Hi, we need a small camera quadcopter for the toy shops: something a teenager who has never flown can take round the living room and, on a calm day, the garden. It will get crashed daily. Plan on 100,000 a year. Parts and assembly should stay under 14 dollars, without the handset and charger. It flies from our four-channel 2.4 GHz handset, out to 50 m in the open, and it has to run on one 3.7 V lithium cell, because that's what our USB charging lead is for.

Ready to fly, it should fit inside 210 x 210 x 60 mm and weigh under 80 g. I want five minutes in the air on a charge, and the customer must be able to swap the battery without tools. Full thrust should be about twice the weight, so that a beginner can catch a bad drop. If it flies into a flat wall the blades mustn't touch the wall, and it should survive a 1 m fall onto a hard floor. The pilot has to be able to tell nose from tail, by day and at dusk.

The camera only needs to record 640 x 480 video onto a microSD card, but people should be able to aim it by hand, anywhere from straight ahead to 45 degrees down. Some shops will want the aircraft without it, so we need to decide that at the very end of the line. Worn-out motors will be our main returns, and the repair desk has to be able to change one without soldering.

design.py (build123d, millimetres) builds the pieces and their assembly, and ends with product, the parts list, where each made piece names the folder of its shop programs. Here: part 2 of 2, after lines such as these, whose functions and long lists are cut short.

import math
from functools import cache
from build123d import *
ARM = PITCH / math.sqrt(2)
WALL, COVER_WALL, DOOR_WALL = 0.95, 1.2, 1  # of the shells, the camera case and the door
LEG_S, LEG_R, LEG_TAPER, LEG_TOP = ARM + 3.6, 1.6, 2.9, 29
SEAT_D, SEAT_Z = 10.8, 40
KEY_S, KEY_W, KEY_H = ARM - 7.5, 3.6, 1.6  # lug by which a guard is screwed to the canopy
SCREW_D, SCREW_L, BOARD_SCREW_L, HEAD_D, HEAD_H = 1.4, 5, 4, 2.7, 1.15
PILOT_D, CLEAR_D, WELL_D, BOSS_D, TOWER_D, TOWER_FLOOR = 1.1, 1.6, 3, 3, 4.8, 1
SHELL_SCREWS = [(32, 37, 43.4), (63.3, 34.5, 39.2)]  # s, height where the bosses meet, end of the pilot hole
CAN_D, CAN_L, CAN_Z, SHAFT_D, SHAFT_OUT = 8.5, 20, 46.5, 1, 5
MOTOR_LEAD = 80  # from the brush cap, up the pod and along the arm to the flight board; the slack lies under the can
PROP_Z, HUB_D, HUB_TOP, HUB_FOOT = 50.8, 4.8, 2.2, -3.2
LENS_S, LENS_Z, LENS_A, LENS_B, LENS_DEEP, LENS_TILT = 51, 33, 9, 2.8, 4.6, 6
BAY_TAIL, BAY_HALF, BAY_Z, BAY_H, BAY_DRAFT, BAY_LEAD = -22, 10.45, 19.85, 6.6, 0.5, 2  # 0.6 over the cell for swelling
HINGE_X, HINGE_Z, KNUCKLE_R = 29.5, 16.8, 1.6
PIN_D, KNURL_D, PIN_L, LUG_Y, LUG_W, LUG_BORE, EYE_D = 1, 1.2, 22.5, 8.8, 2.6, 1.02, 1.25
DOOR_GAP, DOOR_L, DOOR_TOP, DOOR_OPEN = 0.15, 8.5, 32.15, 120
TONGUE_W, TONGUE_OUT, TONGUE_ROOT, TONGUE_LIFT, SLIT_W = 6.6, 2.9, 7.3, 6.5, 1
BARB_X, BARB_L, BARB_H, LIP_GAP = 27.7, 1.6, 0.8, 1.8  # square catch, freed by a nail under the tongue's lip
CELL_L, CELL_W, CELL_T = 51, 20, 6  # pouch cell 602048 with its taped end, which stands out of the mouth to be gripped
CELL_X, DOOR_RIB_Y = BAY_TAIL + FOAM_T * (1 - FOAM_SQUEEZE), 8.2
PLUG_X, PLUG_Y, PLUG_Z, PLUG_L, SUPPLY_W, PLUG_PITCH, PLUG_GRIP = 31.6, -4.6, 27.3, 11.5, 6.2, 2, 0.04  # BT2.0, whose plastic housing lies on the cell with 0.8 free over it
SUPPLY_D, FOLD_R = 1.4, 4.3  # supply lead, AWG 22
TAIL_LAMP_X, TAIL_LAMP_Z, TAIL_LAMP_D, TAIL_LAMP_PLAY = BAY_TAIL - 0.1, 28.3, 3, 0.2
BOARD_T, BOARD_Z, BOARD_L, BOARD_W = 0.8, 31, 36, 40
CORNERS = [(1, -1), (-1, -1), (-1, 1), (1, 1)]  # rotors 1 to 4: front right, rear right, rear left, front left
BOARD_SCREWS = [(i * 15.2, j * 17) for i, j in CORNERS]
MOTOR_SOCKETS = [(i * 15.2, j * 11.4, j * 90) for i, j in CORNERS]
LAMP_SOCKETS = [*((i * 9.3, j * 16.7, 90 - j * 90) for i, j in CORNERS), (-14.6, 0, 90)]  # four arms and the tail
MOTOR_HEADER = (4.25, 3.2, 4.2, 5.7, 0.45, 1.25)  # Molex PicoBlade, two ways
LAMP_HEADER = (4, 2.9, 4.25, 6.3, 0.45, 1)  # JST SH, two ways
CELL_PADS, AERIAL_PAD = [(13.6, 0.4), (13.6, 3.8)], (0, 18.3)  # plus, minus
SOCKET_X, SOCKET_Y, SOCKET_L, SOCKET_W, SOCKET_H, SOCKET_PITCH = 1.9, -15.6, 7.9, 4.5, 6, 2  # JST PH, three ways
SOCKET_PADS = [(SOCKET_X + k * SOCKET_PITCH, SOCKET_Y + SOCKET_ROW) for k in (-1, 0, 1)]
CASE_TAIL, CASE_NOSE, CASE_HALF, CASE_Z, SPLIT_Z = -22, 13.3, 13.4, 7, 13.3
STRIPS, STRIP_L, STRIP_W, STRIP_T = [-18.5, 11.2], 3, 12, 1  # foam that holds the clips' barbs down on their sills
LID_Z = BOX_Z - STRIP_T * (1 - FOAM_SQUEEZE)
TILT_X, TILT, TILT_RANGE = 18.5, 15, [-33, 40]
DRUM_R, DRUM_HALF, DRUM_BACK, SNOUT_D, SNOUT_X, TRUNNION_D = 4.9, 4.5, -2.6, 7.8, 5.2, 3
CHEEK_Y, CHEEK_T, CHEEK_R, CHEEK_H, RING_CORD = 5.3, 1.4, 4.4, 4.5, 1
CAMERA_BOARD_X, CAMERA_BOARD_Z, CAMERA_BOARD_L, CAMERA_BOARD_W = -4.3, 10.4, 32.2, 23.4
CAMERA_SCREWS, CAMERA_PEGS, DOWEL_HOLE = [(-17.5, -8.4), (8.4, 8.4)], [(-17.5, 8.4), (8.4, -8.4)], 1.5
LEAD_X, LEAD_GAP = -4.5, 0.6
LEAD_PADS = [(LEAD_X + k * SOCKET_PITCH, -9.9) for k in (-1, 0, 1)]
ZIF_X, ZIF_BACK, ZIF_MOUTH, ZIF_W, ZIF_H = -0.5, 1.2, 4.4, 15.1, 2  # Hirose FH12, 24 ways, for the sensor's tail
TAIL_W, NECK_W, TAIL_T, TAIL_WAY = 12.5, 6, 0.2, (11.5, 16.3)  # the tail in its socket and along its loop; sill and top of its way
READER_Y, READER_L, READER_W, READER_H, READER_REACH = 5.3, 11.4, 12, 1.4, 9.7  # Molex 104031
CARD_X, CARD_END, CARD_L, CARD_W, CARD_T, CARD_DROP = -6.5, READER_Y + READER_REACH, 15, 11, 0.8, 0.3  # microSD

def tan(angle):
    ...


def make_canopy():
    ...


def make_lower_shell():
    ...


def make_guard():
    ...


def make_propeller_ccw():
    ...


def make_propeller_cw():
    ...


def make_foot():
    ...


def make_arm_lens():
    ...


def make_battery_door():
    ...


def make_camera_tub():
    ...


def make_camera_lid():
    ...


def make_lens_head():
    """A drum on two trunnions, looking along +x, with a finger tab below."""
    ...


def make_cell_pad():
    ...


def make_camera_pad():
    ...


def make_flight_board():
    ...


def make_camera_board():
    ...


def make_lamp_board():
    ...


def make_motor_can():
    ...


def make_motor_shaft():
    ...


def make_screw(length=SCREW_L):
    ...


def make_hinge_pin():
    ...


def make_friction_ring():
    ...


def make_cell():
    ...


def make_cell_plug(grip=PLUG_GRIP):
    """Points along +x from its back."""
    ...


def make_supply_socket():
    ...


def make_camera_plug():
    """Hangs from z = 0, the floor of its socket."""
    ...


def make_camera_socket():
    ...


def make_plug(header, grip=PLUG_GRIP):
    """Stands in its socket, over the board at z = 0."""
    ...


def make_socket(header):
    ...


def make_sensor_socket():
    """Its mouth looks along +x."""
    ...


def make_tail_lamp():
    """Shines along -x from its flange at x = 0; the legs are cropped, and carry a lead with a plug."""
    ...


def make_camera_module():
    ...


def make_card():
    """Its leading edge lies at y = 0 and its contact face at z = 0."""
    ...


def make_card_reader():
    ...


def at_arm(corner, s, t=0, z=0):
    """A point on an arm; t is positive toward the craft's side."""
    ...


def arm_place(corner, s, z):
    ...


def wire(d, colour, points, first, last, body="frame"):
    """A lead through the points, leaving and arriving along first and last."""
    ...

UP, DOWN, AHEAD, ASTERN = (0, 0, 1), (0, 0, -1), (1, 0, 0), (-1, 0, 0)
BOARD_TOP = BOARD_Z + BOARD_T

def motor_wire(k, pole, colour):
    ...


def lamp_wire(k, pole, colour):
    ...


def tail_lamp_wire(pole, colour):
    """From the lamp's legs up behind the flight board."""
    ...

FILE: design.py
def supply_wires(pole, colour):
    """The board's lead runs round its edge, through the comb and in a loop that lets the socket 20 mm out of the open door; the cell's bows inside the door."""
    (x, y), way = CELL_PADS[pole], PLUG_Y + PLUG_PITCH * (0.5 - pole)
    r, turn, level = FOLD_R + PLUG_PITCH * pole, 8, PLUG_Z + 0.6
    high = level + FOLD_R
    to_board = [(x, y, BOARD_Z), (x, y, high), (x + FOLD_R, y, high + FOLD_R), (x + 2 * FOLD_R, y, high), (x + FOLD_R, y, level), (turn + 5, (y + way) / 2 + r, level)]
    to_socket = [(turn, way + 2 * r, level), (turn - r, way + r, level), (turn, way, PLUG_Z), (PLUG_X - PLUG_L, way, PLUG_Z)]
    start, end = Vector(CELL_X + CELL_L, way + 9.2, BAY_Z + 3.4 - 1.8 * pole), Vector(PLUG_X, way, PLUG_Z)
    across, out = (end - start).normalized() * FOLD_R, Vector(FOLD_R, 0, 0)
    from_cell = [start, start + out * 0.71 + across * 0.29, (start + end) / 2 + out, end + out * 0.71 - across * 0.29, end]
    return [wire(SUPPLY_D, colour, to_board + to_socket, UP, AHEAD), wire(SUPPLY_D, colour, [tuple(p) for p in from_cell], AHEAD, ASTERN)]


def sensor_tail():
    """From its socket in a standing loop, which pays out as the lens tilts, and through the front wall to the sensor's back."""
    mouth, level = ZIF_X + ZIF_MOUTH, CAMERA_BOARD_Z + BOARD_T + ZIF_H / 2
    back = Vector(DRUM_BACK + 0.2, 0, 0).rotate(Axis.Y, TILT) + Vector(TILT_X, 0, SPLIT_Z)
    loop = [(mouth - 1, level), (mouth + 0.4, level), (mouth + 2.3, level + 1.9), (mouth + 4.3, level + 3.8), (mouth + 6.3, level + 2), (CASE_NOSE - 1, level + 0.2), (CASE_NOSE + 1.2, level + 1.3)]
    tail = wire(TAIL_T, "amber", [*((x, 0, z) for x, z in loop), tuple(back)], AHEAD, Vector(AHEAD).rotate(Axis.Y, TILT))
    tail["through"][-1][0] = "lens head"
    return {**tail, "finish": "amber polyimide"}


def camera_wire(pole, colour, centre, r, out):
    """From the plug down, once round in a loop beside the case, and in through its notch."""
    (x, y), (pad_x, pad_y) = SOCKET_PADS[2 - pole], LEAD_PADS[pole]
    loop = [(centre + r * math.cos(math.radians(a)), out, 14.2 + r * math.sin(math.radians(a))) for a in (-45, -90, -135, -180, -225, -270)]
    level = SPLIT_Z + LEAD_GAP / 2
    inward = [(pad_x, out - 0.1, 15.9), (pad_x, -CASE_HALF - 0.9, level), (pad_x, -CASE_HALF, level), (pad_x, COVER_WALL - CASE_HALF, level), (pad_x, pad_y, 11.3), (pad_x, pad_y, CAMERA_BOARD_Z)]
    return wire(0.7, colour, [(x, y, BOARD_Z - SOCKET_H - 2.5), (x, y, 20), (x - 0.8, (y + out) / 2, 15.5), *loop, *inward], DOWN, DOWN)


if __name__ == "__main__":
    can, shaft, screw, board_screw = make_motor_can(), make_motor_shaft(), make_screw(), make_screw(BOARD_SCREW_L)
    guard, foot, lens, lamp_board, ring = make_guard(), make_foot(), make_arm_lens(), make_lamp_board(), make_friction_ring()
    cw, ccw = make_propeller_cw(), make_propeller_ccw()
    rotors = [Pos(*at_arm(corner, ARM, 0, PROP_Z)) for corner in CORNERS]
    head = Pos(TILT_X, 0, SPLIT_Z) * Rot(0, TILT, 0)
    over = Rot(180, 0, 0)
    coupling = Pos(PLUG_X, PLUG_Y, PLUG_Z) * Rot(0, 0, 180)
    motor_socket, motor_plug, lamp_socket, lamp_plug = make_socket(MOTOR_HEADER), make_plug(MOTOR_HEADER), make_socket(LAMP_HEADER), make_plug(LAMP_HEADER)
    guard_screw, camera_pad = make_screw(), make_camera_pad()
    motor_seats, lamp_seats = ([Pos(x, y, BOARD_TOP) * Rot(0, 0, turn) for x, y, turn in sockets] for sockets in (MOTOR_SOCKETS, LAMP_SOCKETS))
    assembly = Compound(children=[
        Location() * make_lower_shell(),  # Lower shell-1
        Location() * make_canopy(),  # Canopy-1
        *[arm_place(c, ARM, CAN_Z) * can for c in CORNERS],  # Motor can
        *[arm_place(c, ARM, CAN_Z) * shaft for c in CORNERS],  # Motor shaft
        rotors[0] * Rot(0, 0, 20) * cw,  # Orange propeller CW-1
        rotors[1] * Rot(0, 0, -15) * ccw,  # Black propeller CCW-1
        rotors[2] * Rot(0, 0, -10) * cw,  # Black propeller CW-1
        rotors[3] * Rot(0, 0, -10) * ccw,  # Orange propeller CCW-1
        *[arm_place(c, ARM, SEAT_Z) * guard for c in CORNERS],  # Guard
        *[arm_place(c, KEY_S, SEAT_Z + KEY_H) * guard_screw for c in CORNERS],  # Guard screw
        *[arm_place(c, LEG_S, 0) * foot for c in CORNERS],  # Foot
        *[arm_place(c, LENS_S, LENS_Z) * lens for c in CORNERS],  # Arm lens
        *[arm_place(c, LENS_S, LENS_Z + WALL + BOARD_T) * over * lamp_board for c in CORNERS],  # Lamp board
        Pos(TAIL_LAMP_X, 0, TAIL_LAMP_Z) * make_tail_lamp(),  # Tail lamp-1
        Pos(0, 0, BOARD_Z) * make_flight_board(),  # Flight board-1
        *[seat * motor_socket for seat in motor_seats],  # Motor socket
        *[seat * motor_plug for seat in motor_seats],  # Motor plug
        *[seat * lamp_socket for seat in lamp_seats],  # Lamp socket
        *[seat * lamp_plug for seat in lamp_seats],  # Lamp plug
        Pos(BAY_TAIL, 0, BAY_Z + CELL_T / 2) * Rot(0, 90, 0) * make_cell_pad(),  # Cell pad-1
        Pos(SOCKET_X, SOCKET_Y, BOARD_Z) * make_camera_socket(),  # Camera socket-1
        Pos(SOCKET_X, SOCKET_Y, BOARD_Z - 1.5) * make_camera_plug(),  # Camera plug-1
        *[Pos(x, y, BOARD_TOP) * board_screw for x, y in BOARD_SCREWS],  # Board screw
        *[arm_place(c, s, meet - TOWER_FLOOR) * over * screw for c in CORNERS for s, meet, _ in SHELL_SCREWS],  # Shell screw
        Pos(HINGE_X, 0, HINGE_Z) * make_battery_door(),  # Battery door-1
        Pos(HINGE_X, PIN_L / 2, HINGE_Z) * Rot(90, 0, 0) * make_hinge_pin(),  # Hinge pin-1
        Pos(CELL_X, 0, BAY_Z - (CELL_X - BAY_TAIL) * tan(BAY_DRAFT)) * Rot(0, BAY_DRAFT, 0) * make_cell(),  # Cell-1
        coupling * make_cell_plug(),  # Cell plug-1
        coupling * make_supply_socket(),  # Supply socket-1
        Location() * make_camera_tub(),  # Camera tub-1
        Location() * make_camera_lid(),  # Camera lid-1
        *[Pos(x, 0, LID_Z) * camera_pad for x in STRIPS],  # Camera pad
        Pos(CAMERA_BOARD_X, 0, CAMERA_BOARD_Z) * make_camera_board(),  # Camera board-1
        Pos(CARD_X, READER_Y, CAMERA_BOARD_Z) * make_card_reader(),  # Card reader-1
        Pos(ZIF_X, 0, CAMERA_BOARD_Z + BOARD_T) * make_sensor_socket(),  # Sensor socket-1
        Pos(CARD_X, CARD_END - CARD_L, CAMERA_BOARD_Z - CARD_DROP) * make_card(),  # Memory card-1
        *[Pos(x, y, CAMERA_BOARD_Z - TOWER_FLOOR) * over * screw for x, y in CAMERA_SCREWS],  # Camera screw
        head * make_lens_head(),  # Lens head-1
        head * make_camera_module(),  # Camera module-1
        *[head * Pos(0, side * (DRUM_HALF + CHEEK_Y) / 2, 0) * Rot(90, 0, 0) * ring for side in (1, -1)],  # Friction ring
    ])

    FOUR = (1, 2, 3, 4)
    MOTOR = f"coreless motor 8.5 x 20, shaft 1, 3.7 V, 46000 rpm, with leads of {MOTOR_LEAD} mm, AWG 26; two clockwise (red and blue), two anticlockwise (white and black)"
    PROPELLERS = ["Orange propeller CW-1", "Black propeller CCW-1", "Black propeller CW-1", "Orange propeller CCW-1"]
    SPIN = [-1, 1, -1, 1]
    MOTOR_COLOURS = {-1: ("red", "blue"), 1: ("white", "black")}

    def copies(name, count=4):
        return [f"{name}-{k + 1}" for k in range(count)]

    SOCKETS, PLUGS = (copies(f"Motor {half}") + copies(f"Lamp {half}", 5) for half in ("socket", "plug"))

    def made(folder, material, finish):
        return {"folder": folder, "material": material, "finish": finish}

    def turns(degrees):
        return {f"rotor {k}": SPIN[k - 1] * degrees[k - 1] for k in FOUR}

    product = {
        "name": "Small camera quadcopter",
        "yearly": 100000,
        "pieces": {
            "Lower shell": made("lower_shell", "ABS", "#17171a plastic"),
            "Canopy": made("canopy", "ABS", "white plastic"),
            "Guard": made("guard", "PP", "#17171a plastic"),
            "Orange propeller CW": made("propeller_cw", "PP", "#ff7a28 plastic"),
            "Black propeller CW": made("propeller_cw", "PP", "#22262c plastic"),
            "Orange propeller CCW": made("propeller_ccw", "PP", "#ff7a28 plastic"),
            "Black propeller CCW": made("propeller_ccw", "PP", "#22262c plastic"),
            "Foot": made("foot", "TPE", "black rubber"),
            "Arm lens": made("arm_lens", "PS", "#dfe3ee plastic"),
            "Battery door": made("battery_door", "PP", "#17171a plastic"),
            "Camera tub": made("camera_tub", "ABS", "#2a251c plastic"),
            "Camera lid": made("camera_lid", "ABS", "#2a251c plastic"),
            "Lens head": made("lens_head", "ABS", "#201e1b plastic"),
            "Cell pad": made("cell_pad", "foam", "black foam"),
            "Camera pad": made("camera_pad", "foam", "black foam"),
            "Flight board": made("flight_board", "FR4", "green"),
            "Camera board": made("camera_board", "FR4", "black"),
            "Lamp board": made("lamp_board", "FR4", "green"),
            "Motor can": {"bought": MOTOR, "material": "steel, nickel plated", "finish": "nickel", "grams": 4.9},
            "Motor shaft": {"bought": MOTOR, "material": "stainless steel", "finish": "steel", "grams": 0.18},
            "Cell": {"bought": "lithium polymer pouch cell 602048, 3.7 V, 380 mAh, 25 C, with protection board and thermistor", "material": "foil pouch, lithium polymer", "finish": "silver foil", "grams": 10.3},
            "Cell plug": {"bought": "battery plug BT2.0, two ways, 9 A, 15 A in bursts", "material": "PA6", "finish": "white plastic", "grams": 0.15},
            "Supply socket": {"bought": "battery socket BT2.0, two ways, 9 A, 15 A in bursts", "material": "PA6", "finish": "white plastic", "grams": 0.2},
            "Camera socket": {"bought": "board socket JST B3B-PH, three ways, 2 A", "material": "PA6", "finish": "grey plastic", "grams": 0.15},
            "Camera plug": {"bought": "plug JST PHR-3, three ways, 2 A", "material": "PA6", "finish": "white plastic", "grams": 0.1},
            "Motor socket": {"bought": "board socket Molex PicoBlade 53047-0210, two ways, 2.5 A", "material": "PA6", "finish": "white plastic", "grams": 0.06},
            "Motor plug": {"bought": "plug Molex PicoBlade 51021-0200, two ways, 2.5 A, crimped on the motor's leads", "material": "PA6", "finish": "white plastic", "grams": 0.04},
            "Lamp socket": {"bought": "board socket JST BM02B-SRSS-TB, two ways, 1 A", "material": "PA6", "finish": "white plastic", "grams": 0.06},
            "Lamp plug": {"bought": "plug JST SHR-02V-S, two ways, 1 A, crimped on the lamp's leads", "material": "PA6", "finish": "white plastic", "grams": 0.04},
            "Sensor socket": {"bought": "flat cable socket Hirose FH12-24S-0.5SH, 24 ways", "material": "PA6", "finish": "white plastic", "grams": 0.25},
            "Tail lamp": {"bought": "red LED, 3 mm, with built-in resistor of 240 ohm, 5 V 13 mA, on leads", "material": "epoxy", "finish": "red plastic", "grams": 0.1},
            "Camera module": {"bought": "camera module GC0308, 640 x 480, 2.8 V, sensor with holder and lens on a flexible tail of 24 ways", "material": "plastic and glass", "finish": "black plastic", "grams": 0.35},
            "Card reader": {"bought": "microSD socket Molex 104031, push-pull", "material": "stainless steel", "finish": "steel", "grams": 0.3},
            "Memory card": {"bought": "microSD card, 1 GB", "material": "epoxy", "finish": "black plastic", "grams": 0.25},
            "Friction ring": {"bought": "ORING 3x1"},
            "Hinge pin": {"bought": "steel hinge pin 1 x 22.5, knurled at one end", "material": "stainless steel", "finish": "steel", "grams": 0.12},
            "Board screw": {"bought": "TAPPING 1.4x4"},
            "Shell screw": {"bought": "TAPPING 1.4x5"},
            "Camera screw": {"bought": "TAPPING 1.4x5"},
            "Guard screw": {"bought": "TAPPING 1.4x5", "finish": "blackened steel"},
        },
        "bodies": {
            "frame": ["Lower shell-1"],
            **{f"rotor {k}": [f"Motor shaft-{k}", PROPELLERS[k - 1]] for k in FOUR},
            "lens head": ["Lens head-1", "Camera module-1", *copies("Friction ring", 2)],
            "door": ["Battery door-1"],
            "card": ["Memory card-1"],
        },
        "joins": [
            *[[f"Motor can-{k}", "Lower shell-1", "press"] for k in FOUR],  # on crush ridges, down to the ledges
            *[[f"Guard-{k}", f"Motor can-{k}", "press"] for k in FOUR],
            *[[f"Foot-{k}", "Lower shell-1", "press"] for k in FOUR],
            *[[PROPELLERS[k - 1], f"Motor shaft-{k}", "press"] for k in FOUR],
            ["Hinge pin-1", "Lower shell-1", "press"],
            ["Tail lamp-1", "Lower shell-1", "glue"],  # a drop of hot melt, with its flange on the wall
            *[[socket, "Flight board-1", "solder"] for socket in SOCKETS],
            *[[plug, socket, "press"] for plug, socket in zip(PLUGS, SOCKETS)],  # held by their contacts, and unplugged by hand
            ["Camera socket-1", "Flight board-1", "solder"],
            ["Cell pad-1", "Lower shell-1", "glue"],  # by its adhesive back
            *[[strip, "Camera lid-1", "glue"] for strip in copies("Camera pad", 2)],  # by their adhesive backs
            ["Cell-1", "Lower shell-1", "rests"],  # it lies on the floor, shut in by walls, rails, pad and door
            ["Camera plug-1", "Camera socket-1", "press"],  # held by its contacts, and unplugged by hand
            ["Cell plug-1", "Supply socket-1", "press"],  # held by its contacts, and unplugged by hand
            ["Card reader-1", "Camera board-1", "solder"],
            ["Sensor socket-1", "Camera board-1", "solder"],
            ["Camera module-1", "Lens head-1", "glue"],
            ["Camera lid-1", "Lower shell-1", "snap"],
        ],
        "joints": [
            *[{"name": f"rotor {k}", "type": "hinge", "on": "frame", "moves": f"rotor {k}", "at": at_arm(CORNERS[k - 1], ARM, 0, CAN_Z), "axis": [0, 0, 1]} for k in FOUR],
            {"name": "lens tilt", "type": "hinge", "on": "frame", "moves": "lens head", "at": [TILT_X, 0, SPLIT_Z], "axis": [0, 1, 0], "range": TILT_RANGE, "holds_by": ["Friction ring-1", "Camera lid-1"]},
            # the tongue rides over its barb as the door is pushed shut, and is lifted by its lip to open it
            {"name": "door", "type": "hinge", "on": "frame", "moves": "door", "at": [HINGE_X, 0, HINGE_Z], "axis": [0, 1, 0], "range": [0, DOOR_OPEN], "after": {"tongue": TONGUE_LIFT}, "holds_by": ["Battery door-1", "Lower shell-1"]},
            # the reader's contacts hold the card
            {"name": "card", "type": "slide", "on": "frame", "moves": "card", "at": [CARD_X, CARD_END, CAMERA_BOARD_Z], "axis": [0, 1, 0], "range": [0, CARD_L], "comes_out": True},
        ],
        "limbs": [{"name": "tongue", "of": "Battery door-1", "box": [[-TONGUE_OUT - 0.1, -TONGUE_W / 2 - 0.3, DOOR_TOP - HINGE_Z - 1.3], [TONGUE_ROOT - 0.2, TONGUE_W / 2 + 0.3, DOOR_TOP - HINGE_Z + LIP_GAP + DOOR_WALL + 0.2]],
                   "at": [HINGE_X + TONGUE_ROOT - 0.2, 0, DOOR_TOP - DOOR_WALL / 2], "axis": [0, 1, 0], "range": [0, TONGUE_LIFT]}],
        "stops": [{"joint": "door", "at": DOOR_OPEN, "between": ["Battery door-1", "Lower shell-1"]},
                  {"joint": "lens tilt", "at": TILT_RANGE[0], "between": ["Lens head-1", "Lower shell-1"]},
                  {"joint": "lens tilt", "at": TILT_RANGE[1], "between": ["Lens head-1", "Camera tub-1"]}],
        # 0.77 mN m for each ampere: rated at 2.2 A, peak at the stall current of 4.5 A. At 3.7 V each propeller turns 23,500 rpm, takes 2.2 A and lifts 34 g; it hovers at 17,600.
        # Hovering, a motor loses 1.5 W. The wash on its bare end and the air through canopy slots, arm and pod keep it about 47 K over the air.
        "drives": [{"joint": f"rotor {k}", "by": [f"Motor can-{k}", f"Motor shaft-{k}"], "rated": 0.0016, "peak": 0.0034, "speed": 144000, "brake": False} for k in FOUR],
        "balances": True,
        # Rails: VBAT, 3.7 V from the cell (9.5 A) through its plug (9 A), the AWG 22 lead and the shunt R11: 3.6 A hovering, 8.8 A at full throttle;
        #   4 V, 400 mA, from the step-up converter U4, which holds it while the cell sags to 2.4 V, for the camera (200 mA) and the regulator U6;
        #   3 V, 40 mA, from U6, for controller U1, gyro and accelerometer U2 and radio U3 (wire aerial);
        #   3.3 V, 170 mA, for the camera's processor and card, and 2.8 V, 30 mA, for its sensor (flexible tail), from the regulators on the camera board.
        # Motors 1 to 4: 1.2 A each hovering and 2.1 A at full throttle, from VBAT, switched by Q1 to Q4 with freewheel diodes, through AWG 26 pairs and plugs J3 to J6.
        #   The controller reads the shunt through U5 at every pulse. It cuts the pulses back to hold all together to 9 A, so that one motor at a time has its peak,
        #   and it stops all four within 0.2 s when the current shows a blocked rotor.
        # Arm lamps, 11 mA each, and tail lamp, 8 mA: from VBAT, switched by Q5, through 0.5 mm pairs and plugs J7 to J11, which don't fit the motors' sockets.
        #   These five sockets are wired alike, and each lamp carries its own resistor.
        # Camera: 4 V, trigger and ground through the red, yellow and green lead and plug J2.
        # There are no brakes, encoders or stop button: the gates fall low at zero throttle or on loss of signal, and the plug cuts the supply.
        "cables": [
            *[motor_wire(k, pole, MOTOR_COLOURS[spin][pole]) for k, spin in enumerate(SPIN) for pole in (0, 1)],
            *[lamp_wire(k, pole, colour) for k in range(4) for pole, colour in enumerate(("red", "black"))],
            tail_lamp_wire(0, "red"), tail_lamp_wire(1, "black"),
            *supply_wires(0, "red"), *supply_wires(1, "black"),
            camera_wire(0, "red", -6.8, 4.2, -16.2), camera_wire(1, "yellow", -6, 3.1, -17), camera_wire(2, "green", -2.2, 3.8, -16),
            # aerial, a quarter wave long
            wire(0.6, "black", [(*AERIAL_PAD, BOARD_Z), (*AERIAL_PAD, 35), (0, 14.5, 39.5), (0, 7, 41), (0, -6, 41)], UP, (0, -1, 0)),
            sensor_tail(),
        ],
        "order": [
            {"put": ["Lower shell-1"]},
            {"put": copies("Arm lens"), "from": UP, "travel": 15},
            {"put": copies("Lamp board"), "from": UP, "travel": 15},
            {"put": ["Cell pad-1"], "path": [[4, 0, 0], [0, 0, 20]]},
            {"put": ["Tail lamp-1"], "path": [[4.6, 0, 0], [0, 0, 15]]},
            *[{"put": [f"Motor can-{k}", f"Motor shaft-{k}"], "from": UP, "travel": 25} for k in FOUR],  # clockwise motors in pods 1 and 3, anticlockwise ones in 2 and 4
            {"group": "controller", "steps": [{"put": ["Flight board-1"]}, {"put": SOCKETS, "from": UP, "travel": 10}, {"put": ["Camera socket-1"], "from": DOWN, "travel": 10}]},  # with supply lead and aerial
            {"put": ["@controller"], "from": UP, "travel": 20},
            {"put": copies("Board screw"), "from": UP, "travel": 15},
            {"put": PLUGS, "from": UP, "travel": 12},
            {"put": ["Canopy-1"], "from": UP, "travel": 25},
            {"put": copies("Shell screw", 8), "from": DOWN, "travel": 20},
            {"put": copies("Foot"), "from": DOWN, "travel": 12},
            {"put": copies("Guard"), "from": UP, "travel": 18},
            {"put": copies("Guard screw"), "from": UP, "travel": 15},
            {"put": PROPELLERS, "from": UP, "travel": 12},
            {"group": "camera", "steps": [
                {"put": ["Camera tub-1"]},
                {"group": "recorder", "steps": [{"put": ["Camera board-1"]}, {"put": ["Card reader-1"], "from": DOWN, "travel": 8}, {"put": ["Sensor socket-1"], "from": UP, "travel": 8}]},
                {"put": ["@recorder"], "from": UP, "travel": 12},
                {"group": "eye", "steps": [{"put": ["Lens head-1"]}, {"put": ["Camera module-1"], "from": list(Vector(ASTERN).rotate(Axis.Y, TILT)), "travel": 12},
                                           {"put": ["Friction ring-1"], "from": [0, 1, 0], "travel": 6}, {"put": ["Friction ring-2"], "from": [0, -1, 0], "travel": 6}]},
                {"put": ["@eye"], "from": UP, "travel": 15},
                {"put": ["Camera lid-1"], "from": UP, "travel": 15},
                {"put": copies("Camera screw", 2), "from": DOWN, "travel": 12},
                {"put": copies("Camera pad", 2), "from": UP, "travel": 10}]},
            {"put": ["@camera"], "from": DOWN, "travel": 25},
            {"put": ["Camera plug-1"], "from": DOWN, "travel": 25},
            {"put": ["Memory card-1"], "from": [0, 1, 0], "travel": 20},
            {"put": ["Cell-1"], "from": list(Vector(AHEAD).rotate(Axis.Y, BAY_DRAFT)), "travel": 55},
            {"put": ["Supply socket-1"], "from": AHEAD, "travel": 20},
            {"put": ["Cell plug-1"], "from": AHEAD, "travel": 20},
            {"put": ["Battery door-1"], "from": AHEAD, "travel": 20},
            {"put": ["Hinge pin-1"], "from": [0, 1, 0], "travel": 30},
        ],
        "show": [
            {"light": True, "seconds": 0.5},
            {"move": {"lens tilt": 25}, "seconds": 0.8},
            {"move": turns([1080] * 4), "seconds": 1.5},
            {"move": {**turns([2520, 3240, 3240, 2520]), "lens tilt": -15}, "seconds": 1.6, "steady": True},
            {"move": {**turns([4680, 4680, 5400, 3960]), "lens tilt": 0}, "seconds": 1.6, "steady": True},
        ],
        "spec": {"size": [185, 185, 53], "grams": 76, "volts": 3.7, "watts": 15, "run_hours": 0.085},
    }
